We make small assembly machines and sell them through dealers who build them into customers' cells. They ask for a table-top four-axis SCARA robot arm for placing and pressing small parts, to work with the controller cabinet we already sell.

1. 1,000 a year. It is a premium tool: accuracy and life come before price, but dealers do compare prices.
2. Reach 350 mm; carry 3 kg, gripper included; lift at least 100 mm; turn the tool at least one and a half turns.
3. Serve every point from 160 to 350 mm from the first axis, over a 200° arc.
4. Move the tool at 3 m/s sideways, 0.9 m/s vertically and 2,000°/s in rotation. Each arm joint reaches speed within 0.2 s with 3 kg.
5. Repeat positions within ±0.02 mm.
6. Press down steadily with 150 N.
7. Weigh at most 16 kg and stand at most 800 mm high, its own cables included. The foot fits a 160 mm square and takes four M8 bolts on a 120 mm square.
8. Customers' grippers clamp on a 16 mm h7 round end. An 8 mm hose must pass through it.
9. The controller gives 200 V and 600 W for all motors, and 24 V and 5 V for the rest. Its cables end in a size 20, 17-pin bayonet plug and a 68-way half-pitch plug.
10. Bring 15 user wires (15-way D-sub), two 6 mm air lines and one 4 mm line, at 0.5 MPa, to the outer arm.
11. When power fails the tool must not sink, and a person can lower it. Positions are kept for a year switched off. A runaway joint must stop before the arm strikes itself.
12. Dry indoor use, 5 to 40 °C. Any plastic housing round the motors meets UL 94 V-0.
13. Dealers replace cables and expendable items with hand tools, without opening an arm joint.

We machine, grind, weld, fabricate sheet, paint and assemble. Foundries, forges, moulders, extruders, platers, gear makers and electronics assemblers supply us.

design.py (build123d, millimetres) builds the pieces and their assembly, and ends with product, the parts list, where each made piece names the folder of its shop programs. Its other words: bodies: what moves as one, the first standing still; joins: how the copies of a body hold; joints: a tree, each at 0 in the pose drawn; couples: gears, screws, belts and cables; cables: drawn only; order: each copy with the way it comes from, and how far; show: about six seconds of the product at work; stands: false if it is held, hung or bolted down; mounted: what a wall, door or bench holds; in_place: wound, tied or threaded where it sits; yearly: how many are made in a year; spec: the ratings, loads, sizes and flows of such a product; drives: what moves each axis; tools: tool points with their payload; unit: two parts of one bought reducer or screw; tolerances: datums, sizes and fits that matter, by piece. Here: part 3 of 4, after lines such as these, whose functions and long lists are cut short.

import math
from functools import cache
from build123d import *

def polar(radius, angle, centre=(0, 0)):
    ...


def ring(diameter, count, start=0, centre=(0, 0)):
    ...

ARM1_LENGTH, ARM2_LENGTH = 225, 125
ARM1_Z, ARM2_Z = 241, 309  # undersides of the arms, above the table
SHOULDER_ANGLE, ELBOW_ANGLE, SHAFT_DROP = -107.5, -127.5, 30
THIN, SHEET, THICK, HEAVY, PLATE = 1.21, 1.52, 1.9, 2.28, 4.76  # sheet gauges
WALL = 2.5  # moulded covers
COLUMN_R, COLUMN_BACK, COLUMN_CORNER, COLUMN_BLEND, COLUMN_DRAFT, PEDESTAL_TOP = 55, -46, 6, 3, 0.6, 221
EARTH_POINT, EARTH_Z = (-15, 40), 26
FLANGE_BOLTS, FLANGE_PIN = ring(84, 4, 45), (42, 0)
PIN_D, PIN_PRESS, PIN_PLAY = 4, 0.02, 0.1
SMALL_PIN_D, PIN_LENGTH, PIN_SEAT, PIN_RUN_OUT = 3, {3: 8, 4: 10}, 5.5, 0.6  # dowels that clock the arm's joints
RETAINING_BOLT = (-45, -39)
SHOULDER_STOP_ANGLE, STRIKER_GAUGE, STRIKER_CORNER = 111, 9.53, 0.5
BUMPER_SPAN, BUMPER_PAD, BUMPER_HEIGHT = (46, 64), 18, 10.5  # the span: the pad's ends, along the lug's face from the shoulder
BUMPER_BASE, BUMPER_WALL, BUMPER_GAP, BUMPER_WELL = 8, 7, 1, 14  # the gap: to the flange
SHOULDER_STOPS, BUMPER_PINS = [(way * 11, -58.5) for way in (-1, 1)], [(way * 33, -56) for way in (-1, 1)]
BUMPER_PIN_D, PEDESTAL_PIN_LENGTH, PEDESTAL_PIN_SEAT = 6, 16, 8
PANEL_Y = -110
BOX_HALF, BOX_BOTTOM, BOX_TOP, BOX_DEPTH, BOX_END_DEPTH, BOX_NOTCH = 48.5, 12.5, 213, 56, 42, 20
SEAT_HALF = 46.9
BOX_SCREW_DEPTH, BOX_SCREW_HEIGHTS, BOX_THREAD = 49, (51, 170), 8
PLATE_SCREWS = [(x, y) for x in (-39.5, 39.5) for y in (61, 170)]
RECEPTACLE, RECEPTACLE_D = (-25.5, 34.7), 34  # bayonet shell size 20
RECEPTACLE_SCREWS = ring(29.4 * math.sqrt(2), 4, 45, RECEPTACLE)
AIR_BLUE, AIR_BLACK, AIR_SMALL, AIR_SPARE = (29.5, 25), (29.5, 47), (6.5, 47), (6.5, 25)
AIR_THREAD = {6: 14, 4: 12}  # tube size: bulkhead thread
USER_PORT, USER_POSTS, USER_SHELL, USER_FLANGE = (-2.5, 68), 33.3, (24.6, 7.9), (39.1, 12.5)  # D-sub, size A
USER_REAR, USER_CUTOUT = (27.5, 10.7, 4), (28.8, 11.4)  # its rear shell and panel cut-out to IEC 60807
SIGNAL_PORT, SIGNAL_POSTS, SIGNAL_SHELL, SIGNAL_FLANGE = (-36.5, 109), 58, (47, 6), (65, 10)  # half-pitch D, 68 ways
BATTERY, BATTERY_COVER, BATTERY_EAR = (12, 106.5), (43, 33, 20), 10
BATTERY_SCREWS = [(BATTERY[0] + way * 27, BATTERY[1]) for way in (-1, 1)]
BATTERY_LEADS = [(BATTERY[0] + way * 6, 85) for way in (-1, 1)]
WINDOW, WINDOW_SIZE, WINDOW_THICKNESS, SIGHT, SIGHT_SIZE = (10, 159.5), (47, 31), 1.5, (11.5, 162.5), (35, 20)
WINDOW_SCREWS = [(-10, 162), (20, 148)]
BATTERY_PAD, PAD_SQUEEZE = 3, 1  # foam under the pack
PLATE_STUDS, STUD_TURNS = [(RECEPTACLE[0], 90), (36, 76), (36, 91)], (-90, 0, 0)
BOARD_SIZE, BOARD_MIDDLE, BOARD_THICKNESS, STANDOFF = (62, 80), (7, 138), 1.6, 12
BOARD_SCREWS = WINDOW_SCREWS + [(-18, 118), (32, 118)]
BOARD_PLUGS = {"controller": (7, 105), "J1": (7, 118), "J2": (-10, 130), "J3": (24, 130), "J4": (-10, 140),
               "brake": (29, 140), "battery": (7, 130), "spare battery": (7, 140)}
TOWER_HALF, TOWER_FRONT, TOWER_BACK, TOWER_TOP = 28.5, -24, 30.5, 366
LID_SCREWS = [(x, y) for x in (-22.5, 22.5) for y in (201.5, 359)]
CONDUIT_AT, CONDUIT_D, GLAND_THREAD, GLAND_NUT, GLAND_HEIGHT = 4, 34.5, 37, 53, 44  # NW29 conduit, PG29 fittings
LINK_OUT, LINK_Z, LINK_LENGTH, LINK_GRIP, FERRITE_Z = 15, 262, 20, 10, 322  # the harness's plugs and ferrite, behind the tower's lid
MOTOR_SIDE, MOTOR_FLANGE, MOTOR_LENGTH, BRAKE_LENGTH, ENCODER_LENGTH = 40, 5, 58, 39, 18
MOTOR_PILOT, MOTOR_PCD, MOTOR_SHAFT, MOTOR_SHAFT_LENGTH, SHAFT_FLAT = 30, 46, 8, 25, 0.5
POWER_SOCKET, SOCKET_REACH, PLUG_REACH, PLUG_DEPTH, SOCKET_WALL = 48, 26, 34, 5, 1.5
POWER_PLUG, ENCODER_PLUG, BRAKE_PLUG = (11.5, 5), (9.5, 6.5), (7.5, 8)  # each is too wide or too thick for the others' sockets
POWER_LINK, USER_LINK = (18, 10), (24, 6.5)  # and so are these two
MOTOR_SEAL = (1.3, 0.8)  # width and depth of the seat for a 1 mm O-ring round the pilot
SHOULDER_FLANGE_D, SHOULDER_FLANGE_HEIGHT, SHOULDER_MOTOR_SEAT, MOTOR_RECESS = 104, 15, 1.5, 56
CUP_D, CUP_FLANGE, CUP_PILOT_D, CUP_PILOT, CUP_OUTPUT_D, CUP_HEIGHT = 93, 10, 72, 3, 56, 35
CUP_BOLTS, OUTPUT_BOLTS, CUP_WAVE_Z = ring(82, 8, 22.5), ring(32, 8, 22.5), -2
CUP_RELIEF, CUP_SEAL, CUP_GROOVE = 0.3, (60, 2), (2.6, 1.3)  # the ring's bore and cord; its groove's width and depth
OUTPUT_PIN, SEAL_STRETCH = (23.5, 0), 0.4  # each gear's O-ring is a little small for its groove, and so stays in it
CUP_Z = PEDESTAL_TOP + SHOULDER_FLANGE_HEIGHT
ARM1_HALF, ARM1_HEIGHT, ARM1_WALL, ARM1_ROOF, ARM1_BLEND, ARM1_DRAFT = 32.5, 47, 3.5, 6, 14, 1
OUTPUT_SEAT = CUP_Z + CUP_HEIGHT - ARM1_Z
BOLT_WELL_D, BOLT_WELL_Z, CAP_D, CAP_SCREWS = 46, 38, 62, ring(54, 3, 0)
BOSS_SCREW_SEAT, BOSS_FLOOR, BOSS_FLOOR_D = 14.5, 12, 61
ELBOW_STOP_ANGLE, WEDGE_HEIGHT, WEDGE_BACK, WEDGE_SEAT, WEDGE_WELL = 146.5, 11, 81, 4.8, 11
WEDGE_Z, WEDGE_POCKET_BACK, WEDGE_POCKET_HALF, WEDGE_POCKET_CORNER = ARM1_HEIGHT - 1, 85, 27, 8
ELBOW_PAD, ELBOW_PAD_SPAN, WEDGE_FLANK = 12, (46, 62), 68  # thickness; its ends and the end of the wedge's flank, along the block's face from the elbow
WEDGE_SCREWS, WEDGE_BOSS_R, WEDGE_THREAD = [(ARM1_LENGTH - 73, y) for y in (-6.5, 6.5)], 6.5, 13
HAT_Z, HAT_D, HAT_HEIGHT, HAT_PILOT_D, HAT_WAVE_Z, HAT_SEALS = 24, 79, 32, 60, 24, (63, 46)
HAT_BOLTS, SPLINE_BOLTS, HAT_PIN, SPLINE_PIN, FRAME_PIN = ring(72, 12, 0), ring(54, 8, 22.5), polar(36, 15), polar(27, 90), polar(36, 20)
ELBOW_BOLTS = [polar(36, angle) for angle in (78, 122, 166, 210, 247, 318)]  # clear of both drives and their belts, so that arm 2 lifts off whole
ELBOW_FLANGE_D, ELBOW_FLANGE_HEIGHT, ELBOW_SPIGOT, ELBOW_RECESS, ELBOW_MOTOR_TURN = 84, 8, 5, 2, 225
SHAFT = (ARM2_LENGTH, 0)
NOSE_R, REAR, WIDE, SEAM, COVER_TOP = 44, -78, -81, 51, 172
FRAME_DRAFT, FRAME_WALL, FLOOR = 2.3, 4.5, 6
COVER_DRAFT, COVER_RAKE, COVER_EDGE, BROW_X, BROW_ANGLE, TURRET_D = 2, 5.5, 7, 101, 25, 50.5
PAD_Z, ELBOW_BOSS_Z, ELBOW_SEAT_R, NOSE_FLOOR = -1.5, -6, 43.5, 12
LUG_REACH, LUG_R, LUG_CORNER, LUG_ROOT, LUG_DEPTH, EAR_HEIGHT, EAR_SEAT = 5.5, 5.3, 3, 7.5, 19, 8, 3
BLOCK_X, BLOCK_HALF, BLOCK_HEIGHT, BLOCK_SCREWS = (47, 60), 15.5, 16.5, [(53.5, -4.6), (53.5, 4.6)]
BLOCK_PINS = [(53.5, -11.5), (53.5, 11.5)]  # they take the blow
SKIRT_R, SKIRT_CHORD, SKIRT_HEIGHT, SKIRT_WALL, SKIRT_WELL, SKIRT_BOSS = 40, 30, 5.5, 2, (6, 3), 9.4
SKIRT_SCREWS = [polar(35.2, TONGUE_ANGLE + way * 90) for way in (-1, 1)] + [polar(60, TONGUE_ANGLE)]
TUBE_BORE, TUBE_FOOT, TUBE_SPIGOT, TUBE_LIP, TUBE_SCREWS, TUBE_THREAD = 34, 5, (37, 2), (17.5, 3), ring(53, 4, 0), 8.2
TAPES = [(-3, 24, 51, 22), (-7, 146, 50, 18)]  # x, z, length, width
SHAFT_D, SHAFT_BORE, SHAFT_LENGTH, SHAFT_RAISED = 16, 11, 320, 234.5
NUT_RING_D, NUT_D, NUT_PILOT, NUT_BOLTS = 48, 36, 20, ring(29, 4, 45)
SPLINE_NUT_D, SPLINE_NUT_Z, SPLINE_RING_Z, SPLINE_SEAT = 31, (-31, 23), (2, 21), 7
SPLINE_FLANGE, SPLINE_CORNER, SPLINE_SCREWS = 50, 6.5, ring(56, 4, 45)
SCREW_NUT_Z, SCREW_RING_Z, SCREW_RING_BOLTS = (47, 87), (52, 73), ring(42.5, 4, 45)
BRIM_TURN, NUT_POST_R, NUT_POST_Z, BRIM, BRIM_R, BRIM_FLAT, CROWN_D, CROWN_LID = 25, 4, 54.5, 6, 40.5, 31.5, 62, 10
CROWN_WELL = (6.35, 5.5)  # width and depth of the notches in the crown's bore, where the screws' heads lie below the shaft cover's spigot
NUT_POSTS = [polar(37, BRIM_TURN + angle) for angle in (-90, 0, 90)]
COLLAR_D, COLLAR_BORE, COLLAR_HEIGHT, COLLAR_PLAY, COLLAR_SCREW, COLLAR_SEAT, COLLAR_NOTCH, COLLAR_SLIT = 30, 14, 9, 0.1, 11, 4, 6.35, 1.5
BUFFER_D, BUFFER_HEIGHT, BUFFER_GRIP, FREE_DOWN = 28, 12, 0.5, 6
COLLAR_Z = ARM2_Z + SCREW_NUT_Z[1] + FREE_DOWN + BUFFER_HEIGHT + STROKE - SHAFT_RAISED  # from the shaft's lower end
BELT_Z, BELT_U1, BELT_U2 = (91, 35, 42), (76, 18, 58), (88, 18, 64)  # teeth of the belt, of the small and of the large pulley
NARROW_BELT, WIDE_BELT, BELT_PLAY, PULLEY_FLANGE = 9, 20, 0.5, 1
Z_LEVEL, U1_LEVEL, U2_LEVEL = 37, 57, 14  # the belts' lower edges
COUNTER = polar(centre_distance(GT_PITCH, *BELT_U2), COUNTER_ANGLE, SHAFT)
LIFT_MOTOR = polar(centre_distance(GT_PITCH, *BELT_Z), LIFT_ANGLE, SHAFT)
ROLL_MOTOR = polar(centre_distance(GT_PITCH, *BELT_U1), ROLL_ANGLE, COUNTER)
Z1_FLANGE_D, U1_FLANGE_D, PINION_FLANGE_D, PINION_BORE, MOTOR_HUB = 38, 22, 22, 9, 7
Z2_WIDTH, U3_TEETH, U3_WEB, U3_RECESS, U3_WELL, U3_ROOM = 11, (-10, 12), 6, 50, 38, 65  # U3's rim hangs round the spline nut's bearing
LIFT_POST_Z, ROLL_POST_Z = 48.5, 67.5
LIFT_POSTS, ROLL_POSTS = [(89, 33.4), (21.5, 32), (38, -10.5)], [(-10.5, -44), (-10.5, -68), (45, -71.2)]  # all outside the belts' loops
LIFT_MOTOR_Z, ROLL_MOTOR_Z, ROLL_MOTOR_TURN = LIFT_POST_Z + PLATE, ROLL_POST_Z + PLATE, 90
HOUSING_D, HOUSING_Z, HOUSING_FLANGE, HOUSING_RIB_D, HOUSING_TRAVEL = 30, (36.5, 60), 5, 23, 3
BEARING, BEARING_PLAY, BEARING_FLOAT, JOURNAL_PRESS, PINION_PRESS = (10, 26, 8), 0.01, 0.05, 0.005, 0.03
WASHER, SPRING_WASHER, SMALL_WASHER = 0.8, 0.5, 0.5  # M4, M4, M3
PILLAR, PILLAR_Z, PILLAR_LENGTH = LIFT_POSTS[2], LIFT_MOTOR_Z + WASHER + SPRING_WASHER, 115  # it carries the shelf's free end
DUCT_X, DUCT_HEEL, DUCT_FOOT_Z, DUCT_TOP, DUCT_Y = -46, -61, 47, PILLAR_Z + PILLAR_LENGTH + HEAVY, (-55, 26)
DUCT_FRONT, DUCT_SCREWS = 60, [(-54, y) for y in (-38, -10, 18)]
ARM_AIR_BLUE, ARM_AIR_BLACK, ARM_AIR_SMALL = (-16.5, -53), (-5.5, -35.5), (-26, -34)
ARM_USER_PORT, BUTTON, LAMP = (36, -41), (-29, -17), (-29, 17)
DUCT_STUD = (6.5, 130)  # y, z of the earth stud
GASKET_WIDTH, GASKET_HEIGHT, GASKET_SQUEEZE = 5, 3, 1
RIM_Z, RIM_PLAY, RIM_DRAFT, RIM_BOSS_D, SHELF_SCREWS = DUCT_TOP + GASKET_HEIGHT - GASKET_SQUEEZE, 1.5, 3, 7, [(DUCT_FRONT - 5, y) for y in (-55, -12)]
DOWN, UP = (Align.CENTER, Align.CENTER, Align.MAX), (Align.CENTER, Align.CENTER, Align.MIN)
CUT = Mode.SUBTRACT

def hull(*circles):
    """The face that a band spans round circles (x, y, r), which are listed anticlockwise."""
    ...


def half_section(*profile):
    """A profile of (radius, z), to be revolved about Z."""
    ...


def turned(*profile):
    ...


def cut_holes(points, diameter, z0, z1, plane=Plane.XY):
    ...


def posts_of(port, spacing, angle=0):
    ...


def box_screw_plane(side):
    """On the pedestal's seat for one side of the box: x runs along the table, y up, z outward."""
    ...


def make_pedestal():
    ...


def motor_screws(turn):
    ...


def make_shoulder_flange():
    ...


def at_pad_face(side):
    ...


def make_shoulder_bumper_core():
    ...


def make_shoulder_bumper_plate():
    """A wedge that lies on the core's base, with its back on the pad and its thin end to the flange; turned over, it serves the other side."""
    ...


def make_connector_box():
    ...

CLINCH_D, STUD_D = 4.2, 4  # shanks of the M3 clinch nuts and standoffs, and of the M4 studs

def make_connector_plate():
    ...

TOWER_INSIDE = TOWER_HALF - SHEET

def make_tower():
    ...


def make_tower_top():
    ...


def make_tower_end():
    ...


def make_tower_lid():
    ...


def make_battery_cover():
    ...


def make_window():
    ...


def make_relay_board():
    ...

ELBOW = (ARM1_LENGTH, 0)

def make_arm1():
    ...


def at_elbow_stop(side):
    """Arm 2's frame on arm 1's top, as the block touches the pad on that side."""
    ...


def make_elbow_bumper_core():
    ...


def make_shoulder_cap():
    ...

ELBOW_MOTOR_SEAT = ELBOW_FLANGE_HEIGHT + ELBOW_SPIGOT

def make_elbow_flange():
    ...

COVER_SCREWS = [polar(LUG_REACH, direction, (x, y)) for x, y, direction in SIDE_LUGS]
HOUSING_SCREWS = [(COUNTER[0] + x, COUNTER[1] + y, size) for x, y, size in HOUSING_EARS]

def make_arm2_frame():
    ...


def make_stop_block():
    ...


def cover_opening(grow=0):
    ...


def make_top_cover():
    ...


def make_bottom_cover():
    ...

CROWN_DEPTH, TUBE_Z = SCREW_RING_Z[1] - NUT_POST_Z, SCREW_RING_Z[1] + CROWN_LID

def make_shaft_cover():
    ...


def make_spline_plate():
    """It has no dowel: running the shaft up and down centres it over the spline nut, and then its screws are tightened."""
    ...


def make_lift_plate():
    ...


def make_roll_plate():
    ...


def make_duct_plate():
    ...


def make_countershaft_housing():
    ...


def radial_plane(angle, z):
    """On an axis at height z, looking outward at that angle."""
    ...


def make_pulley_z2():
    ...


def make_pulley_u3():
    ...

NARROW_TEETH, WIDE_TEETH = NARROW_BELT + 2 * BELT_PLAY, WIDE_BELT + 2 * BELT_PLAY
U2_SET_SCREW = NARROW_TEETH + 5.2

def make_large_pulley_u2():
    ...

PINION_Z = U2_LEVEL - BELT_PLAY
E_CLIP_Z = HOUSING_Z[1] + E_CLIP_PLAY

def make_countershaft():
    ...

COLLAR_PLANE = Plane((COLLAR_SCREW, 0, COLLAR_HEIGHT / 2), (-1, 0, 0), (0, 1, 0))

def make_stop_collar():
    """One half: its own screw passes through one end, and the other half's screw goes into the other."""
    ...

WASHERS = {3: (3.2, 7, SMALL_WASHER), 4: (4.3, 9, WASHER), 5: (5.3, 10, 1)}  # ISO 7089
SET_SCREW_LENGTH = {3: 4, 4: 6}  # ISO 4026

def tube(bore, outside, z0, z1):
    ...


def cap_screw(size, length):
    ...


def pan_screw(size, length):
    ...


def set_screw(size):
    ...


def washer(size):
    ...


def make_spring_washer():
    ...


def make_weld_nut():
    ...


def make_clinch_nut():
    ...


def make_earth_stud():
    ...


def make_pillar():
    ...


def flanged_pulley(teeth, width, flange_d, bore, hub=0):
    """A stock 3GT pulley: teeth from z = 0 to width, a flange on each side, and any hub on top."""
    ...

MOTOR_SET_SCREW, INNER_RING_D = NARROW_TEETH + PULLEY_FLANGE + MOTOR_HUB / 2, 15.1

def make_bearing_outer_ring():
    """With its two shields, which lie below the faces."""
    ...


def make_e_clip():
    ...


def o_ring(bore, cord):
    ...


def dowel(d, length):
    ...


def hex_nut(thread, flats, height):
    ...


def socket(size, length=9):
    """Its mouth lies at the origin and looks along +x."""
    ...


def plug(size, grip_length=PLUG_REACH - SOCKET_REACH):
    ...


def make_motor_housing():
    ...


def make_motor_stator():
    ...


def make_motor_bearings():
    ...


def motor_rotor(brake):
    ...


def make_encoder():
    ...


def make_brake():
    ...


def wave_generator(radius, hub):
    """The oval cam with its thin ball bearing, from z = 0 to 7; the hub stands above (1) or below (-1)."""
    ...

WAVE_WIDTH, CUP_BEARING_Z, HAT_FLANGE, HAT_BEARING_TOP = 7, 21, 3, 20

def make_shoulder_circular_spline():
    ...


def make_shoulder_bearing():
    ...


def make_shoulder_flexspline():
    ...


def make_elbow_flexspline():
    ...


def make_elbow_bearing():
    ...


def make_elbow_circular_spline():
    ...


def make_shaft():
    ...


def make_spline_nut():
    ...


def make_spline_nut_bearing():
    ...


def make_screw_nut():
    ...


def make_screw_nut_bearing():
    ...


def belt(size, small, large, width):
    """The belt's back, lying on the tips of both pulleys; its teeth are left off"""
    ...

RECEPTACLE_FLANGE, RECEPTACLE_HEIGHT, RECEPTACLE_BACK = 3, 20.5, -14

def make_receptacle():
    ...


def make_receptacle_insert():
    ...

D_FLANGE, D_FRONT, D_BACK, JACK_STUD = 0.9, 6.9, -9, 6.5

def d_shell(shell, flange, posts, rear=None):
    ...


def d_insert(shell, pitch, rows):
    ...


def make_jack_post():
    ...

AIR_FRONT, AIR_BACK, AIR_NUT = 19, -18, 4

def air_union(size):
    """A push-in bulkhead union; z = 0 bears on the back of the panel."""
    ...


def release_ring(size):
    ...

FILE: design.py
@cache
def union_nut(size):
    thread = AIR_THREAD[size]
    with BuildPart() as nut:
        add(tube(thread, thread + 6, 0, AIR_NUT))
        cut_holes(ring(thread + 6.4, 24), 1, 0, AIR_NUT)
    return nut.part


def make_blanking_plug():
    neck = AIR_THREAD[6] / 2 + 0.25
    return turned((0, -SHEET - 3), (neck - 0.5, -SHEET - 3), (neck + 0.6, -SHEET), (neck, -SHEET), (neck, 0), (10.5, 0), (10.5, 2), (9, 3.5), (6.5, 3.5), (6.5, 2.5), (5.7, 2.5), (5.7, 3.5), (0, 3.5))


@cache
def make_grommet():
    return turned((1, -SHEET - THICK), (2, -SHEET - THICK), (2.45, -SHEET), (2, -SHEET), (2, 0), (3, 0), (2.6, 0.8), (1, 0.8))


GLAND_BORE, GLAND_STUB, GLAND_NECK = 29, 11, 10


@cache
def make_conduit_fitting():
    r, nut = GLAND_THREAD / 2, GLAND_NUT / 2
    with BuildPart() as fitting:
        revolve(half_section((GLAND_BORE / 2, -GLAND_STUB), (r, -GLAND_STUB), (r, 0), (23, 0), (23, GLAND_NECK), (nut - 1.3, GLAND_NECK), (nut - 1.3, GLAND_HEIGHT - 9), (21, GLAND_HEIGHT),
                   (CONDUIT_D / 2 + 0.3, GLAND_HEIGHT), (CONDUIT_D / 2 + 0.3, GLAND_NECK), (GLAND_BORE / 2, GLAND_NECK)), Axis.Z)
        with BuildSketch(Plane.XY.offset(GLAND_NECK)):
            with PolarLocations(nut - 1.3, 16):
                Rectangle(2.4, 5)
        extrude(amount=GLAND_HEIGHT - GLAND_NECK - 10)
    return fitting.part


# Each wire and tube of the harness: its diameter, and its lane (x, y) in the fitting on the duct plate
LANES = {"J2 power": (4.5, -11, -1), "J3 power": (4.5, -4, 11), "J4 power": (4.5, -5, -3), "J2": (3.5, -5.5, 4), "J3": (3.5, 6.5, 10.5), "J4": (3.5, 3, -5.5),
         "brake": (2, 1.5, 11.8), "button": (2, -11.5, -6), "lamp": (2, -10.5, 6.5), "user": (4.5, 9, -6.5), "earth": (3, -1, 6.5),
         "blue air": (6, -2.5, -10.5), "black air": (6, 1, 1), "small air": (4, -8, -8)}
BUSH_HALF, BUSH_LIP = (GLAND_STUB + GLAND_NECK) / 2, 1.2


@cache
def make_cable_bush():
    """It grips each wire and tube, and shuts the fitting's bore."""
    r, lip, end = GLAND_BORE / 2, GLAND_BORE / 2 + 1, BUSH_HALF + BUSH_LIP
    with BuildPart() as bush:
        revolve(half_section((0, -end), (r, -end), (lip, -BUSH_HALF), (r, -BUSH_HALF), (r, BUSH_HALF), (lip, BUSH_HALF), (r, end), (0, end)), Axis.Z)
        for d, *lane in LANES.values():
            cut_holes([tuple(lane)], d, -end, end)
    return bush.part


FERRITE_D, FERRITE_HEIGHT = 42, 13


def make_ferrite_clip():
    """Its foot sticks to the tower's front wall."""
    wall = CONDUIT_AT - TOWER_FRONT - SHEET
    with BuildPart() as clip:
        with BuildSketch():
            Circle(FERRITE_D / 2 + 1.5)
            Rectangle(8, wall, align=(Align.CENTER, Align.MIN))
            with Locations((0, wall)):
                Rectangle(25, 2, align=(Align.CENTER, Align.MAX))
            Circle(FERRITE_D / 2 - 0.02, mode=CUT)
            Rectangle(2, FERRITE_D, align=(Align.CENTER, Align.MAX), mode=CUT)
        extrude(amount=FERRITE_HEIGHT)
    return clip.part


BATTERY_PACK = (BATTERY_COVER[0] - 2 * THIN - 0.8, 28, BATTERY_COVER[2] - THIN - BATTERY_PAD + PAD_SQUEEZE)
BATTERY_PLUG, BATTERY_PLUG_Z = (-15.5, -9), 13  # its ends along the pack, and its height in it
BATTERY_WIRE = 1.8


def battery_plug(grip=0):
    with BuildPart() as body:
        with BuildSketch(Plane.XZ.offset(-BATTERY_PLUG[0])):
            with Locations((0, BATTERY_PLUG_Z)):
                Trapezoid(18 + 2 * grip, 4, 70)
        extrude(amount=BATTERY_PLUG[0] - BATTERY_PLUG[1])
    return body.part


def make_battery_plug():
    with BuildPart() as body:
        add(battery_plug(0.03))
        cut_holes([(x - BATTERY[0], BATTERY_PLUG_Z) for x, _ in BATTERY_LEADS], BATTERY_WIRE, -BATTERY_PLUG[0], -BATTERY_PLUG[1], Plane.XZ)
    return body.part


def make_battery():
    with BuildPart() as pack:
        Box(*BATTERY_PACK, align=UP)
        fillet(pack.edges().filter_by(Axis.Y), 2)
        add(battery_plug(), mode=CUT)
    return pack.part


def make_panel_lamp():
    with BuildPart() as lamp:
        revolve(half_section((0, -14), (4, -14), (4, 0), (5.5, 0), (5.5, 2), (4, 2), (4, 4), (3, 6), (1.5, 7), (0, 7)), Axis.Z)
    return lamp.part


def make_push_button():
    with BuildPart() as button:
        revolve(half_section((0, -14), (4, -14), (4, 0), (5.5, 0), (5.5, 3), (3.2, 3), (3.2, 7), (0, 7)), Axis.Z)
    return button.part


TERMINAL_SHEET, TERMINAL_END = 0.8, (15.5, 0, 1.8)


@cache
def make_ring_terminal():
    with BuildPart() as terminal:
        extrude(hull((0, 0, 4), (10, 0, 1.8)), TERMINAL_SHEET, dir=(0, 0, 1))
        Hole(2.15)
        with Locations((12, 0, 1.8)):
            Cylinder(1.8, 7, rotation=(0, 90, 0))
    return terminal.part


def make_cover_gasket():
    with BuildPart() as gasket:
        extrude(cover_opening(GASKET_WIDTH), GASKET_HEIGHT, dir=(0, 0, 1))
        extrude(cover_opening(), GASKET_HEIGHT, dir=(0, 0, 1), mode=CUT)
    return gasket.part


def tape(length, width, thickness=1.5):
    with BuildPart() as strip:
        Box(length, width, thickness, align=UP)
    return strip.part


# ---------------------------------------------------------------- Places

FLIP = Rot(180, 0, 0)
BASE = Location()
PANEL = Plane.XZ.offset(-PANEL_Y).location
ARM1 = Rot(0, 0, 90 + SHOULDER_ANGLE) * Pos(0, 0, ARM1_Z)
ARM2 = ARM1 * Pos(ARM1_LENGTH, 0, ARM2_Z - ARM1_Z) * Rot(0, 0, ELBOW_ANGLE)
QUILL = ARM2 * Pos(*SHAFT)
CUP = Pos(0, 0, CUP_Z)
BUMPERS = [at_pad_face(side) * Pos(0, 0, PEDESTAL_TOP + BUMPER_BASE + BUMPER_HEIGHT / 2) * Rot(-90 * side, 0, 0) for side in (-1, 1)]
STRIKERS = [at_pad_face(side) * Pos(0, 0, PEDESTAL_TOP + BUMPER_BASE) * turn for side, turn in ((-1, Pos(0, 0, STRIKER_GAUGE) * FLIP), (1, BASE))]
HAT = ARM1 * Pos(*ELBOW, HAT_Z)
ELBOW_FLANGE = ARM2 * Pos(0, 0, ELBOW_BOSS_Z - ELBOW_FLANGE_HEIGHT)

HAT_TURNED = ELBOW_FLANGE * Pos(0, 0, ELBOW_RECESS - HAT_HEIGHT)
MOTORS = [Pos(0, 0, PEDESTAL_TOP + SHOULDER_MOTOR_SEAT) * Rot(0, 0, -90), ELBOW_FLANGE * Pos(0, 0, ELBOW_MOTOR_SEAT) * Rot(0, 0, ELBOW_MOTOR_TURN) * FLIP,
          ARM2 * Pos(*LIFT_MOTOR, LIFT_MOTOR_Z) * FLIP, ARM2 * Pos(*ROLL_MOTOR, ROLL_MOTOR_Z) * Rot(0, 0, ROLL_MOTOR_TURN) * FLIP]
BRAKE = MOTORS[2] * Pos(0, 0, -MOTOR_LENGTH)
ENCODERS = [motor * Pos(0, 0, -MOTOR_LENGTH - (k == 2) * BRAKE_LENGTH) for k, motor in enumerate(MOTORS)]
PLUGS = [*[motor * Pos(SOCKET_REACH, 0, -POWER_SOCKET) for motor in MOTORS], *[encoder * Pos(SOCKET_REACH, 0, -ENCODER_LENGTH / 2) for encoder in ENCODERS],
         BRAKE * Pos(SOCKET_REACH, 0, -BRAKE_LENGTH / 2)]
LINKS = [Plane((side * (TOWER_INSIDE - size[1] / 2 - SOCKET_WALL), PANEL_Y - LINK_OUT, LINK_Z), (0, 0, 1), (-side, 0, 0)).location for side, size in ((-1, POWER_LINK), (1, USER_LINK))]
SHOULDER_WAVE = CUP * Pos(0, 0, CUP_WAVE_Z) * Rot(0, 0, -90)
ELBOW_WAVE = HAT_TURNED * Pos(0, 0, HAT_WAVE_Z) * Rot(0, 0, ELBOW_MOTOR_TURN)
PULLEY_Z1 = MOTORS[2] * Pos(0, 0, LIFT_MOTOR_Z - Z_LEVEL - NARROW_BELT - BELT_PLAY)
PULLEY_U1 = MOTORS[3] * Pos(0, 0, ROLL_MOTOR_Z - U1_LEVEL - NARROW_BELT - BELT_PLAY)
PULLEY_U2 = ARM2 * Pos(*COUNTER, U1_LEVEL - BELT_PLAY)
PULLEY_Z2 = QUILL * Pos(0, 0, SCREW_NUT_Z[0]) * FLIP
PULLEY_U3 = QUILL * Pos(0, 0, SPLINE_NUT_Z[1])
HUBS = [SHOULDER_WAVE * Pos(0, 0, 1.5 * WAVE_WIDTH), ELBOW_WAVE * Pos(0, 0, -0.5 * WAVE_WIDTH), PULLEY_Z1 * Pos(0, 0, MOTOR_SET_SCREW),
        PULLEY_U1 * Pos(0, 0, MOTOR_SET_SCREW), PULLEY_U2 * Pos(0, 0, U2_SET_SCREW)]
COUNTER_BEARINGS = [ARM2 * Pos(*COUNTER, z) for z in (HOUSING_Z[0], HOUSING_Z[1] - BEARING[2])]
SHAFT_END = SHAFT_RAISED - SHAFT_DROP - ARM2_Z
COLLAR = QUILL * Pos(0, 0, SHAFT_END + COLLAR_Z)
COLLAR_HALVES = [COLLAR, COLLAR * Rot(0, 0, 180)]
TOWER_FITTING = Pos(0, PANEL_Y - CONDUIT_AT, TOWER_TOP)
SHELF = ARM2 * Pos(0, 0, DUCT_TOP)
USER_PORTS = [PANEL * Pos(*USER_PORT, -SHEET), SHELF * Pos(*ARM_USER_PORT) * Rot(0, 0, 90)]
SIGNAL = PANEL * Pos(*SIGNAL_PORT, -SHEET) * Rot(0, 0, 90)
UNIONS_6 = [*[(PANEL * Pos(*p, -SHEET), SHEET) for p in (AIR_BLUE, AIR_BLACK)], *[(SHELF * Pos(*p, -HEAVY), HEAVY) for p in (ARM_AIR_BLUE, ARM_AIR_BLACK)]]
UNIONS_4 = [(PANEL * Pos(*AIR_SMALL, -SHEET), SHEET), (SHELF * Pos(*ARM_AIR_SMALL, -HEAVY), HEAVY)]
BOARD_Z = -SHEET - STANDOFF - BOARD_THICKNESS
EARTH = Pos(*EARTH_POINT, EARTH_Z) * Rot(0, 0, -30) * FLIP
STUDS = [*[(PANEL * Pos(*p, -SHEET) * Rot(0, 180, 0) * Rot(0, 0, turn), THICK) for p, turn in zip(PLATE_STUDS, STUD_TURNS)],
         (ARM2 * Plane((DUCT_X, *DUCT_STUD), (0, 0, -1), (1, 0, 0)).location, HEAVY)]
TERMINALS = [EARTH, *[stud * Pos(0, 0, t) for stud, t in STUDS]]
JACK_POSTS = [(port * Pos(*p), t) for port, span, t in zip([*USER_PORTS, SIGNAL], (USER_POSTS, USER_POSTS, SIGNAL_POSTS), (THICK, HEAVY, THICK)) for p in posts_of((0, 0), span)]
PACK = PANEL * Pos(*BATTERY, BATTERY_PAD - PAD_SQUEEZE)
FERRITE = Pos(0, PANEL_Y - CONDUIT_AT, FERRITE_Z)
SPAN = Vector(SHELF.position.X, SHELF.position.Y - TOWER_FITTING.position.Y).normalized()  # of the conduit, seen from above
ACROSS = Vector(0, 0, 1).cross(SPAN)
BUSH_Z = GLAND_NECK - BUSH_HALF
BUSHES = [TOWER_FITTING * Pos(0, 0, BUSH_Z) * Location((0, 0, 0), ACROSS, 180) * Rot(0, 0, 90 + SHOULDER_ANGLE + ELBOW_ANGLE), SHELF * Pos(0, 0, BUSH_Z)]


def at(frame, points, z, down=False):
    return [frame * Pos(*p[:2], z) * (FLIP if down else BASE) for p in points]


def set_screw_places(hub, size):
    """The first bears on the shaft's flat."""
    return [hub * radial_plane(turn, 0).location * Pos(0, 0, MOTOR_SHAFT / 2 + SET_SCREW_LENGTH[size] - flat) for turn, flat in ((0, SHAFT_FLAT), (90, 0))]


def tape_place(x, z):
    """On arm 2's flat flank, which leans in above and below the seam."""
    lean = COVER_DRAFT if z > SEAM else -FRAME_DRAFT
    return ARM2 * Pos(x, NOSE_R, SEAM) * Rot(lean - 90, 0, 0) * Pos(0, SEAM - z)


if __name__ == "__main__":
    motor_posts = at(ARM2, LIFT_POSTS, LIFT_MOTOR_Z) + at(ARM2, ROLL_POSTS, ROLL_MOTOR_Z)
    housing_top, pad_length = HOUSING_Z[0] + HOUSING_FLANGE, ELBOW_PAD_SPAN[1] - ELBOW_PAD_SPAN[0]
    box_seats = [p for side in (-1, 1) for p in at(box_screw_plane(side).location, [(0, z) for z in BOX_SCREW_HEIGHTS], BOX_HALF - SEAT_HALF)]
    pins = [ARM1 * Pos(*OUTPUT_PIN, OUTPUT_SEAT + PIN_SEAT) * FLIP, ELBOW_FLANGE * Pos(*FRAME_PIN, ELBOW_FLANGE_HEIGHT - PIN_SEAT), *at(ARM2, BLOCK_PINS, PAD_Z - PIN_SEAT)]
    small_pins = [HAT * Pos(*HAT_PIN, -PIN_SEAT), ELBOW_FLANGE * Pos(*SPLINE_PIN, ELBOW_RECESS + PIN_SEAT) * FLIP]
    assembly = Compound(children=[
        BASE * make_pedestal(),  # Pedestal-1
        Pos(*FLANGE_PIN, PEDESTAL_TOP - PEDESTAL_PIN_SEAT) * dowel(PIN_D, PEDESTAL_PIN_LENGTH),  # Flange pin-1
        *[p * dowel(BUMPER_PIN_D, PEDESTAL_PIN_LENGTH) for p in at(BASE, BUMPER_PINS, PEDESTAL_TOP - PEDESTAL_PIN_SEAT)],  # Shoulder stop pin
        *[p * dowel(PIN_D, PIN_LENGTH[PIN_D]) for p in pins],  # Dowel
        *[p * dowel(SMALL_PIN_D, PIN_LENGTH[SMALL_PIN_D]) for p in small_pins],  # Gear dowel
        Pos(0, 0, PEDESTAL_TOP) * make_shoulder_flange(),  # Shoulder flange-1
        *[p * cap_screw(5, 20) for p in at(CUP, FLANGE_BOLTS, -5.5)],  # Shoulder flange screw
        *[p * make_motor_housing() for p in MOTORS],  # Motor housing
        *[p * make_motor_stator() for p in MOTORS],  # Motor stator
        *[p * Pos(0, 0, z) * make_motor_bearings() for p in MOTORS for z in (0, 6 - MOTOR_LENGTH)],  # Motor bearing
        *[MOTORS[k] * motor_rotor(False) for k in (0, 1, 3)],  # Motor rotor
        MOTORS[2] * motor_rotor(True),  # Lift rotor-1
        BRAKE * make_brake(),  # Lift brake-1
        *[p * make_encoder() for p in ENCODERS],  # Encoder
        *[p * plug(POWER_PLUG) for p in PLUGS[:4]],  # Motor plug
        *[p * plug(ENCODER_PLUG) for p in PLUGS[4:8]],  # Encoder plug
        PLUGS[8] * plug(BRAKE_PLUG),  # Brake plug-1
        *[p * cap_screw(4, 10) for motor in MOTORS for p in at(motor, motor_screws(45), -MOTOR_FLANGE, True)],  # Motor screw
        *[motor * Pos(0, 0, MOTOR_SEAL[1] / 2) * o_ring(MOTOR_PILOT, 1) for motor in MOTORS[:2]],  # Motor O-ring
        *[p * set_screw(3) for hub in HUBS[:4] for p in set_screw_places(hub, 3)],  # Set screw
        *[p * set_screw(4) for p in set_screw_places(HUBS[4], 4)],  # Countershaft set screw
        SHOULDER_WAVE * wave_generator(24.9, 1),  # Shoulder wave generator-1
        CUP * Pos(0, 0, (CUP_GROOVE[1] - CUP_RELIEF) / 2 - CUP_PILOT) * o_ring(*CUP_SEAL),  # Shoulder O-ring-1
        CUP * make_shoulder_circular_spline(),  # Shoulder circular spline-1
        CUP * make_shoulder_bearing(),  # Shoulder output bearing-1
        ARM1 * Pos(0, 0, CUP_Z - ARM1_Z) * make_shoulder_flexspline(),  # Shoulder flexspline-1
        *[p * cap_screw(5, 20) for p in at(CUP, CUP_BOLTS, CUP_FLANGE)],  # Shoulder gear screw
        Pos(0, 0, PEDESTAL_TOP) * make_shoulder_bumper_core(),  # Shoulder bumper core-1
        *[p * tape(BUMPER_SPAN[1] - BUMPER_SPAN[0], BUMPER_HEIGHT, BUMPER_PAD) for p in BUMPERS],  # Shoulder bumper
        *[p * make_shoulder_bumper_plate() for p in STRIKERS],  # Shoulder bumper plate
        *[p * cap_screw(8, 20) for p in at(BASE, SHOULDER_STOPS, PEDESTAL_TOP + BUMPER_BASE)],  # Shoulder stop bolt
        Pos(*RETAINING_BOLT, PEDESTAL_TOP) * cap_screw(8, 30),  # Retaining bolt-1
        *[stud * make_earth_stud() for stud, _ in STUDS],  # Earth stud
        *[p * make_ring_terminal() for p in TERMINALS],  # Earth terminal
        *[p * Pos(0, 0, TERMINAL_SHEET) * make_spring_washer() for p in TERMINALS],  # Earth washer
        EARTH * Pos(0, 0, TERMINAL_SHEET + SPRING_WASHER) * pan_screw(4, 8),  # Earth screw-1
        *[p * Pos(0, 0, TERMINAL_SHEET + SPRING_WASHER) * hex_nut(4, 7, 3.2) for p in TERMINALS[1:]],  # Earth nut
        PANEL * make_connector_box(),  # Connector box-1
        *[p * washer(4) for p in box_seats],  # Box washer
        *[p * Pos(0, 0, WASHER) * make_spring_washer() for p in box_seats],  # Box spring washer
        *[p * Pos(0, 0, WASHER + SPRING_WASHER) * pan_screw(4, 10) for p in box_seats],  # Box screw
        PANEL * make_tower(),  # Tower-1
        PANEL * make_tower_top(),  # Tower top-1
        PANEL * make_tower_end(),  # Tower end-1
        PANEL * Pos(0, 0, TOWER_BACK) * make_tower_lid(),  # Tower lid-1
        *[p * washer(4) for p in at(PANEL, LID_SCREWS, TOWER_BACK + SHEET) + at(PANEL, PLATE_SCREWS, 0)],  # Panel washer
        *[p * washer(3) for p in at(PANEL, RECEPTACLE_SCREWS, 0) + at(PANEL, WINDOW_SCREWS, WINDOW_THICKNESS - SHEET) + at(PANEL, BATTERY_SCREWS, THIN)],  # Small washer
        *[p * pan_screw(4, 8) for p in at(PANEL, LID_SCREWS, TOWER_BACK + SHEET + WASHER)],  # Lid screw
        *[p * make_weld_nut() for p in at(PANEL, LID_SCREWS, TOWER_BACK - THICK, True) + at(PANEL, PLATE_SCREWS, -SHEET - THICK, True)],  # Weld nut
        *[p * make_clinch_nut() for p in at(PANEL, BATTERY_SCREWS, -SHEET - THICK, True)],  # Clinch nut
        PANEL * Pos(0, 0, -SHEET - THICK) * make_connector_plate(),  # Connector plate-1
        *[p * pan_screw(4, 8) for p in at(PANEL, PLATE_SCREWS, WASHER)],  # Plate screw
        *[p * tube(3, CLINCH_D, 0, STANDOFF) for p in at(PANEL, BOARD_SCREWS, -SHEET, True)],  # Standoff
        PANEL * Pos(*BOARD_MIDDLE, BOARD_Z) * make_relay_board(),  # Relay board-1
        *[p * pan_screw(3, 6) for p in at(PANEL, BOARD_SCREWS, BOARD_Z, True)],  # Board screw
        PANEL * Pos(*WINDOW, -SHEET) * make_window(),  # Window-1
        *[p * pan_screw(3, 6) for p in at(PANEL, WINDOW_SCREWS, WINDOW_THICKNESS - SHEET + SMALL_WASHER)],  # Window screw
        *[p * make_grommet() for p in at(PANEL, BATTERY_LEADS, 0)],  # Grommet
        PANEL * Pos(*BATTERY) * tape(BATTERY_PACK[0] - 4, BATTERY_PACK[1], BATTERY_PAD),  # Battery pad-1
        PACK * make_battery(),  # Battery-1
        PACK * make_battery_plug(),  # Battery plug-1
        PANEL * Pos(*BATTERY) * make_battery_cover(),  # Battery cover-1
        *[p * pan_screw(3, 8) for p in at(PANEL, BATTERY_SCREWS, THIN + SMALL_WASHER)],  # Battery screw
        PANEL * Pos(*RECEPTACLE, -SHEET) * make_receptacle(),  # Power receptacle-1
        PANEL * Pos(*RECEPTACLE, -SHEET) * make_receptacle_insert(),  # Receptacle insert-1
        *[p * pan_screw(3, 8) for p in at(PANEL, RECEPTACLE_SCREWS, SMALL_WASHER)],  # Receptacle screw
        *[p * d_shell(USER_SHELL, USER_FLANGE, USER_POSTS, USER_REAR) for p in USER_PORTS],  # User connector
        *[p * d_insert(USER_SHELL, 2.74, (8, 7)) for p in USER_PORTS],  # User insert
        SIGNAL * d_shell(SIGNAL_SHELL, SIGNAL_FLANGE, SIGNAL_POSTS),  # Signal connector-1
        SIGNAL * d_insert(SIGNAL_SHELL, 1.27, (34, 34)),  # Signal insert-1
        *[p * Pos(0, 0, D_FLANGE) * make_jack_post() for p, _ in JACK_POSTS],  # Jack post
        *[p * Pos(0, 0, -t) * FLIP * hex_nut(3, 5.5, 2.4) for p, t in JACK_POSTS],  # Jack nut
        *[p * air_union(6) for p, _ in UNIONS_6],  # Air union 6
        *[p * Pos(0, 0, AIR_FRONT) * release_ring(6) for p, _ in UNIONS_6[::2]],  # Blue release ring
        *[p * Pos(0, 0, AIR_FRONT) * release_ring(6) for p, _ in UNIONS_6[1::2]],  # Black release ring
        *[p * Pos(0, 0, t) * union_nut(6) for p, t in UNIONS_6],  # Union nut 14
        *[p * air_union(4) for p, _ in UNIONS_4],  # Air union 4
        *[p * Pos(0, 0, AIR_FRONT) * release_ring(4) for p, _ in UNIONS_4],  # Small release ring
        *[p * Pos(0, 0, t) * union_nut(4) for p, t in UNIONS_4],  # Union nut 12
        PANEL * Pos(*AIR_SPARE) * make_blanking_plug(),  # Blanking plug-1
        *[p * make_conduit_fitting() for p in (TOWER_FITTING, SHELF)],  # Conduit fitting
        *[p * Pos(0, 0, -t - 5) * hex_nut(GLAND_THREAD, 41, 5) for p, t in ((TOWER_FITTING, THICK), (SHELF, HEAVY))],  # Conduit lock nut
        LINKS[0] * socket(POWER_LINK, LINK_LENGTH),  # Harness power socket-1
        LINKS[0] * plug(POWER_LINK, LINK_GRIP),  # Harness power plug-1
        LINKS[1] * socket(USER_LINK, LINK_LENGTH),  # Harness user socket-1
        LINKS[1] * plug(USER_LINK, LINK_GRIP),  # Harness user plug-1
        FERRITE * tube(GLAND_BORE, FERRITE_D, 0, FERRITE_HEIGHT),  # Ferrite core-1
        FERRITE * make_ferrite_clip(),  # Ferrite clip-1
        *[p * make_cable_bush() for p in BUSHES],  # Cable bush
        ARM1 * make_arm1(),  # Arm 1-1
        *[p * cap_screw(6, 16) for p in at(ARM1, OUTPUT_BOLTS, BOLT_WELL_Z)],  # Output screw
        ARM1 * Pos(0, 0, ARM1_HEIGHT - 1.5) * make_shoulder_cap(),  # Shoulder cap-1
        *[p * pan_screw(3, 8) for p in at(ARM1, CAP_SCREWS, ARM1_HEIGHT - 1.5 + SHEET)],  # Cap screw
        *[ARM1 * at_elbow_stop(side) * Pos(sum(ELBOW_PAD_SPAN) / 2, side * (BLOCK_HALF + ELBOW_PAD / 2), WEDGE_Z) * tape(pad_length, ELBOW_PAD, WEDGE_HEIGHT) for side in (-1, 1)],  # Elbow bumper
        ARM1 * Pos(0, 0, WEDGE_Z) * make_elbow_bumper_core(),  # Elbow bumper core-1
        *[p * cap_screw(6, 16) for p in at(ARM1, WEDGE_SCREWS, WEDGE_Z + WEDGE_SEAT)],  # Elbow stop bolt
        HAT * Pos(0, 0, 0.4) * o_ring(HAT_SEALS[0], 1),  # Elbow lower O-ring-1
        HAT * make_elbow_flexspline(),  # Elbow flexspline-1
        HAT * make_elbow_bearing(),  # Elbow output bearing-1
        *[p * cap_screw(3, 16) for p in at(HAT, HAT_BOLTS, BOSS_SCREW_SEAT - HAT_Z, True)],  # Elbow output screw
        HAT_TURNED * make_elbow_circular_spline(),  # Elbow circular spline-1
        ELBOW_WAVE * wave_generator(21.1, -1),  # Elbow wave generator-1
        HAT_TURNED * Pos(0, 0, HAT_HEIGHT - 0.4) * o_ring(HAT_SEALS[1], 1),  # Elbow upper O-ring-1
        ELBOW_FLANGE * make_elbow_flange(),  # Elbow flange-1
        *[p * cap_screw(3, 16) for p in at(ELBOW_FLANGE, SPLINE_BOLTS, ELBOW_MOTOR_SEAT)],  # Elbow gear screw
        ARM2 * make_arm2_frame(),  # Arm 2 frame-1
        *[p * cap_screw(4, 18) for p in at(ARM2, ELBOW_BOLTS, FLOOR - 0.5)],  # Frame screw
        ARM2 * Pos(0, 0, PAD_Z - BLOCK_HEIGHT) * make_stop_block(),  # Stop block-1
        *[p * cap_screw(4, 20) for p in at(ARM2, BLOCK_SCREWS, PAD_Z - BLOCK_HEIGHT + 4.5, True)],  # Block screw
        QUILL * Pos(0, 0, SHAFT_END) * make_shaft(),  # Shaft-1
        QUILL * make_spline_nut(),  # Spline nut-1
        QUILL * make_spline_nut_bearing(),  # Spline nut bearing-1
        *[p * cap_screw(4, 10) for p in at(QUILL, SPLINE_SCREWS, SPLINE_RING_Z[0], True)],  # Spline screw
        QUILL * make_screw_nut(),  # Screw nut-1
        QUILL * make_screw_nut_bearing(),  # Screw nut bearing-1
        PULLEY_U3 * make_pulley_u3(),  # Pulley U3-1
        PULLEY_Z2 * make_pulley_z2(),  # Pulley Z2-1
        *[p * cap_screw(3, 12) for p in at(PULLEY_U3, NUT_BOLTS, U3_WEB)],  # Pulley screw
        *[p * cap_screw(3, 16) for p in at(PULLEY_Z2, NUT_BOLTS, Z2_WIDTH)],  # Lift pulley screw
        QUILL * Pos(0, 0, NUT_POST_Z) * make_spline_plate(),  # Spline plate-1
        *[p * cap_screw(4, 12) for p in at(QUILL, NUT_POSTS, NUT_POST_Z + BRIM)],  # Spline plate screw
        *[p * cap_screw(3, 10) for p in at(QUILL, SCREW_RING_BOLTS, TUBE_Z - CROWN_WELL[1])],  # Nut bearing screw
        *[p * make_stop_collar() for p in COLLAR_HALVES],  # Stop collar
        *[p * COLLAR_PLANE.location * Pos(0, 0, COLLAR_SEAT) * cap_screw(3, 10) for p in COLLAR_HALVES],  # Collar screw
        *[COLLAR * Pos(0, 0, z) * tube(SHAFT_D - BUFFER_GRIP, BUFFER_D, 0, BUFFER_HEIGHT) for z in (-BUFFER_HEIGHT, COLLAR_HEIGHT)],  # Lift buffer
        ARM2 * Pos(*COUNTER, HOUSING_Z[0]) * make_countershaft_housing(),  # Countershaft housing-1
        *[p * make_bearing_outer_ring() for p in COUNTER_BEARINGS],  # Bearing outer ring
        *[p * tube(BEARING[0], INNER_RING_D, 0, BEARING[2]) for p in COUNTER_BEARINGS],  # Bearing inner ring
        ARM2 * Pos(*COUNTER) * make_countershaft(),  # Countershaft-1
        ARM2 * Pos(*COUNTER, E_CLIP_Z) * make_e_clip(),  # Countershaft clip-1
        ARM2 * Pos(*COUNTER, PINION_Z) * flanged_pulley(BELT_U2[1], WIDE_TEETH, PINION_FLANGE_D, PINION_BORE),  # Small pulley U2-1
        PULLEY_U2 * make_large_pulley_u2(),  # Large pulley U2-1
        PULLEY_U1 * flanged_pulley(BELT_U1[1], NARROW_TEETH, U1_FLANGE_D, MOTOR_SHAFT, MOTOR_HUB),  # Pulley U1-1
        PULLEY_Z1 * flanged_pulley(BELT_Z[1], NARROW_TEETH, Z1_FLANGE_D, MOTOR_SHAFT, MOTOR_HUB),  # Pulley Z1-1
        ARM2 * Pos(0, 0, Z_LEVEL) * belt(BELT_Z, LIFT_MOTOR, SHAFT, NARROW_BELT),  # Belt Z-1
        ARM2 * Pos(0, 0, U1_LEVEL) * belt(BELT_U1, ROLL_MOTOR, COUNTER, NARROW_BELT),  # Belt U1-1
        ARM2 * Pos(0, 0, U2_LEVEL) * belt(BELT_U2, COUNTER, SHAFT, WIDE_BELT),  # Belt U2-1
        ARM2 * Pos(*LIFT_MOTOR, LIFT_POST_Z) * make_lift_plate(),  # Lift motor plate-1
        ARM2 * Pos(*ROLL_MOTOR, ROLL_POST_Z) * make_roll_plate(),  # Roll motor plate-1
        *[p * washer(4) for p in motor_posts + at(ARM2, HOUSING_SCREWS[::2], housing_top)],  # Tension washer
        *[p * Pos(0, 0, WASHER) * make_spring_washer() for p in motor_posts],  # Spring washer
        *[p * cap_screw(4, 12) for p in [q * Pos(0, 0, WASHER + SPRING_WASHER) for q in motor_posts[:2] + motor_posts[3:]] + at(ARM2, HOUSING_SCREWS[::2], housing_top + WASHER)],  # Tension screw
        ARM2 * Pos(*PILLAR, PILLAR_Z) * make_pillar(),  # Pillar-1
        SHELF * Pos(*PILLAR) * pan_screw(4, 8),  # Pillar screw-1
        ARM2 * Pos(*HOUSING_SCREWS[1][:2], housing_top) * washer(5),  # Housing washer-1
        ARM2 * Pos(*HOUSING_SCREWS[1][:2], housing_top + WASHERS[5][2]) * cap_screw(5, 16),  # Housing screw-1
        ARM2 * make_duct_plate(),  # Duct plate-1
        *[p * washer(5) for p in at(ARM2, DUCT_SCREWS, DUCT_FOOT_Z + HEAVY)],  # Duct washer
        *[p * cap_screw(5, 16) for p in at(ARM2, DUCT_SCREWS, DUCT_FOOT_Z + HEAVY + WASHERS[5][2])],  # Duct screw
        SHELF * Pos(*BUTTON) * make_push_button(),  # Brake release button-1
        SHELF * Pos(*LAMP) * make_panel_lamp(),  # Lamp-1
        *[p * hex_nut(8, 10, 3) for p in at(SHELF, (BUTTON, LAMP), -HEAVY - 3)],  # Panel nut
        SHELF * make_cover_gasket(),  # Cover gasket-1
        ARM2 * make_top_cover(),  # Top cover-1
        *[p * pan_screw(3, 8) for p in at(ARM2, SHELF_SCREWS, RIM_Z + WALL)],  # Shelf screw

        *[p * cap_screw(4, 8) for p in at(ARM2, COVER_SCREWS, SEAM + EAR_SEAT)],  # Top cover screw
        QUILL * Pos(0, 0, TUBE_Z) * make_shaft_cover(),  # Shaft cover-1
        *[p * cap_screw(4, 12) for p in at(QUILL, TUBE_SCREWS, TUBE_Z + TUBE_FOOT)],  # Shaft cover screw
        QUILL * Pos(0, 0, PAD_Z) * make_bottom_cover(),  # Bottom cover-1
        *[p * cap_screw(3, 8) for p in at(QUILL, SKIRT_SCREWS, PAD_Z - SKIRT_HEIGHT + SKIRT_WELL[1], True)],  # Bottom cover screw
        tape_place(*TAPES[0][:2]) * tape(*TAPES[0][2:]),  # Lower tape-1
        tape_place(*TAPES[1][:2]) * tape(*TAPES[1][2:]),  # Upper tape-1
    ])


# ---------------------------------------------------------------- Cables


def spot(frame, *point):
    return list((frame * Pos(*point)).position)


def heading(frame, *way):
    return list((frame * Pos(*way)).position - frame.position)


def run(body, frame, corners, d):
    """Points of a cable of diameter d that runs straight from corner to corner and bends round each."""
    corners = [Vector(*spot(frame, *c)) for c in corners]
    ways = [(b - a).normalized() for a, b in zip(corners, corners[1:])]
    points = [(corners[0], ways[0])]
    for corner, before, after in zip(corners[1:], ways, ways[1:]):
        angle, radius = math.radians(before.get_angle(after)), 3.1 * d
        back = radius * math.tan(angle / 2)
        if angle > 0.02:
            middle = corner + (after - before).normalized() * radius * (1 / math.cos(angle / 2) - 1)
            points += [(corner - before * back, before), *[(middle, (before + after).normalized())] * (angle > 0.9), (corner + after * back, after)]
    points.append((corners[-1], ways[-1]))
    return [[body, list(p), list(w)] for k, (p, w) in enumerate(points) if k == 0 or (p - points[k - 1][0]).length > 0.3]


def on_panel(point, depth):
    return point[0], PANEL_Y + depth, point[1]


def plug_end(k, frame=ARM2):
    return tuple((frame.inverse() * PLUGS[k] * Pos(PLUG_REACH - SOCKET_REACH, 0, 0)).position)


MOUTHS = Vector(*spot(TOWER_FITTING, 0, 0, GLAND_HEIGHT)), Vector(*spot(SHELF, 0, 0, GLAND_HEIGHT))
# The conduit's middle line: along the span, aside, height, slope. Its 530 mm are all that the robot's height of 700 allows; with arm 1 ahead, bends of three diameters need 500.
ARCH = [("base", -3, 0, 448, 95), ("arm 1", 127, 43, 676, 1)]


def arch(inward=0.0, across=0.0):
    """Through the conduit, so far from its middle line."""
    points = [["base", list(MOUTHS[0] + SPAN * inward + ACROSS * across), [0, 0, 1]]]
    for body, along, aside, height, slope in ARCH:
        flat, rise = polar(1, slope)
        place = Vector(MOUTHS[0].X, MOUTHS[0].Y, height - inward * flat) + SPAN * (along + inward * rise) + ACROSS * (aside + across)
        points.append([body, list(place), list(SPAN * flat + Vector(0, 0, rise))])
    return points + [["arm 2", list(MOUTHS[1] - SPAN * inward + ACROSS * across), [0, 0, -1]]]


def harness(name, finish, start, end, drop=None, link=None):
    """From the connector box up the tower, through the conduit in its lane, down to the height drop, and on to its place in arm 2.
    With link (which of the tower's sockets, and where across it) it is two cables: one to the socket, one from its plug."""
    d, *lane = LANES[name]
    offset = Vector(*heading(ARM2, *lane, 0))
    inward, across = -offset.dot(SPAN), offset.dot(ACROSS)
    x, y, _ = SPAN * inward + ACROSS * across
    middle, routes = PANEL_Y - CONDUIT_AT, []
    if link:
        u, v = LINKS[link[0]].position.X, LINKS[link[0]].position.Y + link[1]
        routes.append(run("base", BASE, [*start, (u * 0.9, -72 + link[1], 177), (u * 0.9, -102 + link[1] * 1.4, 204), (u, v, 228), (u, v, LINK_Z - LINK_LENGTH)], d))
        climb = [(u, v, LINK_Z + LINK_GRIP), (u, v, LINK_Z + LINK_GRIP + 8), (x, middle + y, FERRITE_Z - 8)]
    else:
        climb = [*start, (x, -74 + y * 0.6, 177), (x, -102 + y * 0.7, 205), (x, -102 + y * 0.7, 265), (x, middle + y, FERRITE_Z - 8)]
    routes.append(run("base", BASE, [*climb, (x, middle + y, TOWER_TOP)], d) + arch(inward, across) + run("arm 2", ARM2, [(*lane, DUCT_TOP), (*lane, drop or end[0][2]), *end], d))
    return [{"d": d, "finish": finish, "through": route} for route in routes]


def round_lift_motor(k, d, level, aside):
    """Past the J3 motor at that level, and back into its plug k."""
    x, y, z = plug_end(k)
    turn = x + 3.1 * d + 0.5
    return [(22, aside, level), (turn, aside, level), (turn, y, z), (x, y, z)]


def into_roll_motor(k, d):
    x, y, z = plug_end(k)
    return [(x, y + 3.1 * d + 0.5, z), (x, y, z)]


def from_receptacle(x, z):
    point = RECEPTACLE[0] + x, RECEPTACLE[1] + z
    return [on_panel(point, SHEET - RECEPTACLE_BACK), on_panel(point, 33), on_panel((point[0], 95), 33)]


def from_board(plug, shift=0):
    point = BOARD_PLUGS[plug][0] + shift, BOARD_PLUGS[plug][1]
    return [on_panel(point, PLUG_TOP - BOARD_Z), on_panel(point, PLUG_TOP - BOARD_Z + 15)]


def from_stud(k, depth):
    """Out of the terminal on the connector plate's k-th stud, and away from the plate."""
    end, corner = [spot(TERMINALS[k], TERMINAL_END[0] + run_on, *TERMINAL_END[1:]) for run_on in (0, 3.1 * EARTH_D + 0.2)]
    return [end, corner, on_panel(corner[::2], depth)]


def from_union(point):
    return [on_panel(point, SHEET - AIR_BACK), on_panel(point, 38.5), on_panel((point[0], 100), 38.5)]


def from_below(point, top, d):
    return [(*point, min(top, DUCT_TOP - GLAND_STUB - BUSH_LIP) - 3.1 * d - 0.5), (*point, top)]


PLUG_TOP, POWER_D, SIGNAL_D, LEAD_D, EARTH_D = 6, 4.5, 3.5, 2, 3
UNION_END = DUCT_TOP - HEAVY + AIR_BACK
BLACK, GREY, RED, GREEN = "black rubber", "grey plastic", "red plastic", "green plastic"
ARM_EARTH = spot(ARM2.inverse() * TERMINALS[-1], *TERMINAL_END)
LEAD_DEPTH = PAD_SQUEEZE - BATTERY_PAD - BATTERY_PLUG_Z

# Supply, all from the controller in its own cabinet, whose two-channel stop circuit cuts motor power and, on its plus side, the brake's output:
#   motor power, three phases and earth, up to 200 V, 1.8 A rated and 5.4 A peak an axis: power receptacle (13 A contacts), 4 x 0.5 mm2 to each motor's plug,
#     for arm 2 by way of the 12-way plug in the tower;
#   earth, 1.5 mm2: one wire from the receptacle's 17th pin to the connector plate's first stud; from its second stud to the pedestal's screw,
#     and from its third through the harness to the duct plate's stud, with a ring terminal at each end;
#   encoders, 5 V, 0.15 A each, with their serial, zero-mark and reset lines: signal connector, relay board, 4 pairs to each encoder's plug;
#   turn-count backup, 3.6 V, 0.1 mA: battery, its diode and 0.1 A fuse on the relay board, the same encoder cables;
#   brake, 24 V, 0.3 A: signal connector, relay board, to the J3 brake, with the release button and the lamp (20 mA) on the duct plate;
#     a 33 V Zener clamps the coil, so that the brake closes at once, and the button has a 24 V feed of its own, which the stop leaves on;
#   15 user wires, 30 V, 1 A, and three air tubes, 0.59 MPa: rear face to duct plate, the wires by way of the 16-way plug in the tower.
CABLES = [
    {"d": CONDUIT_D, "finish": "black corrugated plastic", "through": arch()},  # the conduit, without its corrugations
    # J1's two leads and the pedestal's earth lead each have a service loop under the motor, and let the box stand 150 off its seat
    {"d": POWER_D, "finish": BLACK, "through": run("base", BASE, [*from_receptacle(6, 6)[:2], (-19.5, -77, 72), (-14, 24, 72), (-14, 24, 130), (-8, -52, 130),
                                                                  (0, -52, plug_end(0, BASE)[2]), plug_end(0, BASE)], POWER_D)},
    {"d": SIGNAL_D, "finish": GREY, "through": run("base", BASE, [from_board("J1")[0], (7, -58, 118), (14, -58, 88), (14, 28, 88), (14, 28, 130), (7, -48, 130),
                                                                  (0, -48, plug_end(4, BASE)[2]), plug_end(4, BASE)], SIGNAL_D)},
    *harness("J2 power", BLACK, from_receptacle(-6, 6), [(-36, -33, 85), (-36, -33, plug_end(1)[2]), plug_end(1)], 125, (0, -5.5)),
    *harness("J3 power", BLACK, from_receptacle(0, 2), round_lift_motor(2, POWER_D, plug_end(2)[2], -21), link=(0, 0)),
    *harness("J4 power", BLACK, from_receptacle(11, -3), into_roll_motor(3, POWER_D), 148, (0, 5.5)),
    *harness("J2", GREY, from_board("J2"), [(-30, -34, 92), (-30, -34, plug_end(5)[2]), plug_end(5)], 130),
    *harness("J3", GREY, from_board("J3"), round_lift_motor(6, SIGNAL_D, 130, -20)),
    *harness("J4", GREY, from_board("J4"), into_roll_motor(7, SIGNAL_D), 154),
    *harness("brake", RED, from_board("brake", -2), round_lift_motor(8, LEAD_D, 110, -19)),
    *harness("button", RED, from_board("brake"), from_below(BUTTON, DUCT_TOP - 14, LEAD_D)),
    *harness("lamp", RED, from_board("brake", 2), from_below(LAMP, DUCT_TOP - 14, LEAD_D)),
    *harness("user", GREY, [on_panel(USER_PORT, SHEET - D_BACK), on_panel(USER_PORT, 36)], from_below((ARM_USER_PORT[0], ARM_USER_PORT[1] + 8), DUCT_TOP + D_BACK, POWER_D), link=(1, 0)),
    *harness("blue air", "blue plastic", from_union(AIR_BLUE), from_below(ARM_AIR_BLUE, UNION_END, 6)),
    *harness("black air", BLACK, from_union(AIR_BLACK), from_below(ARM_AIR_BLACK, UNION_END, 6)),
    *harness("small air", BLACK, from_union(AIR_SMALL), from_below(ARM_AIR_SMALL, UNION_END, 4)),
    *harness("earth", GREEN, [*from_stud(3, 25), on_panel((17, 150), 25)], [(*ARM_EARTH[:2], 100), ARM_EARTH]),
    {"d": 4.5, "finish": GREY, "through": run("base", BASE, [on_panel((SIGNAL_PORT[0], BOARD_PLUGS["controller"][1]), SHEET - D_BACK),
                                                             on_panel((SIGNAL_PORT[0], BOARD_PLUGS["controller"][1]), 36), *from_board("controller")[::-1]], 4.5)},
    *[{"d": BATTERY_WIRE, "finish": "white plastic", "through": run("base", BASE, [on_panel((x, BATTERY[1] + BATTERY_PLUG[1]), LEAD_DEPTH), on_panel((x, y), LEAD_DEPTH), on_panel((x, y), 29),
                                                                                   *from_board("battery", shift)[::-1]], BATTERY_WIRE)} for (x, y), shift in zip(BATTERY_LEADS, (-1, 1))],
    {"d": EARTH_D, "finish": GREEN, "through": run("base", BASE, [*from_stud(1, 25), *[on_panel(polar(10, 90, RECEPTACLE), depth) for depth in (25, SHEET - RECEPTACLE_BACK)]], EARTH_D)},
    {"d": EARTH_D, "finish": GREEN, "through": run("base", BASE, [*from_stud(2, 64), (-18, -46, 34), (-30, -36, 4), (-43, 2, 3), (-38, 28, 3), (-18, 38, 7), (4, 29, 14),
                                                                  (16, 0, 18), (40, 0, 22), (38, 22, 24), (16, 22.1, 24.2), spot(EARTH, *TERMINAL_END)], EARTH_D)},
]


# ---------------------------------------------------------------- Product


def copies(name, first, last=None):
    return [f"{name}-{k}" for k in (range(first, last + 1) if last else range(1, first + 1))]
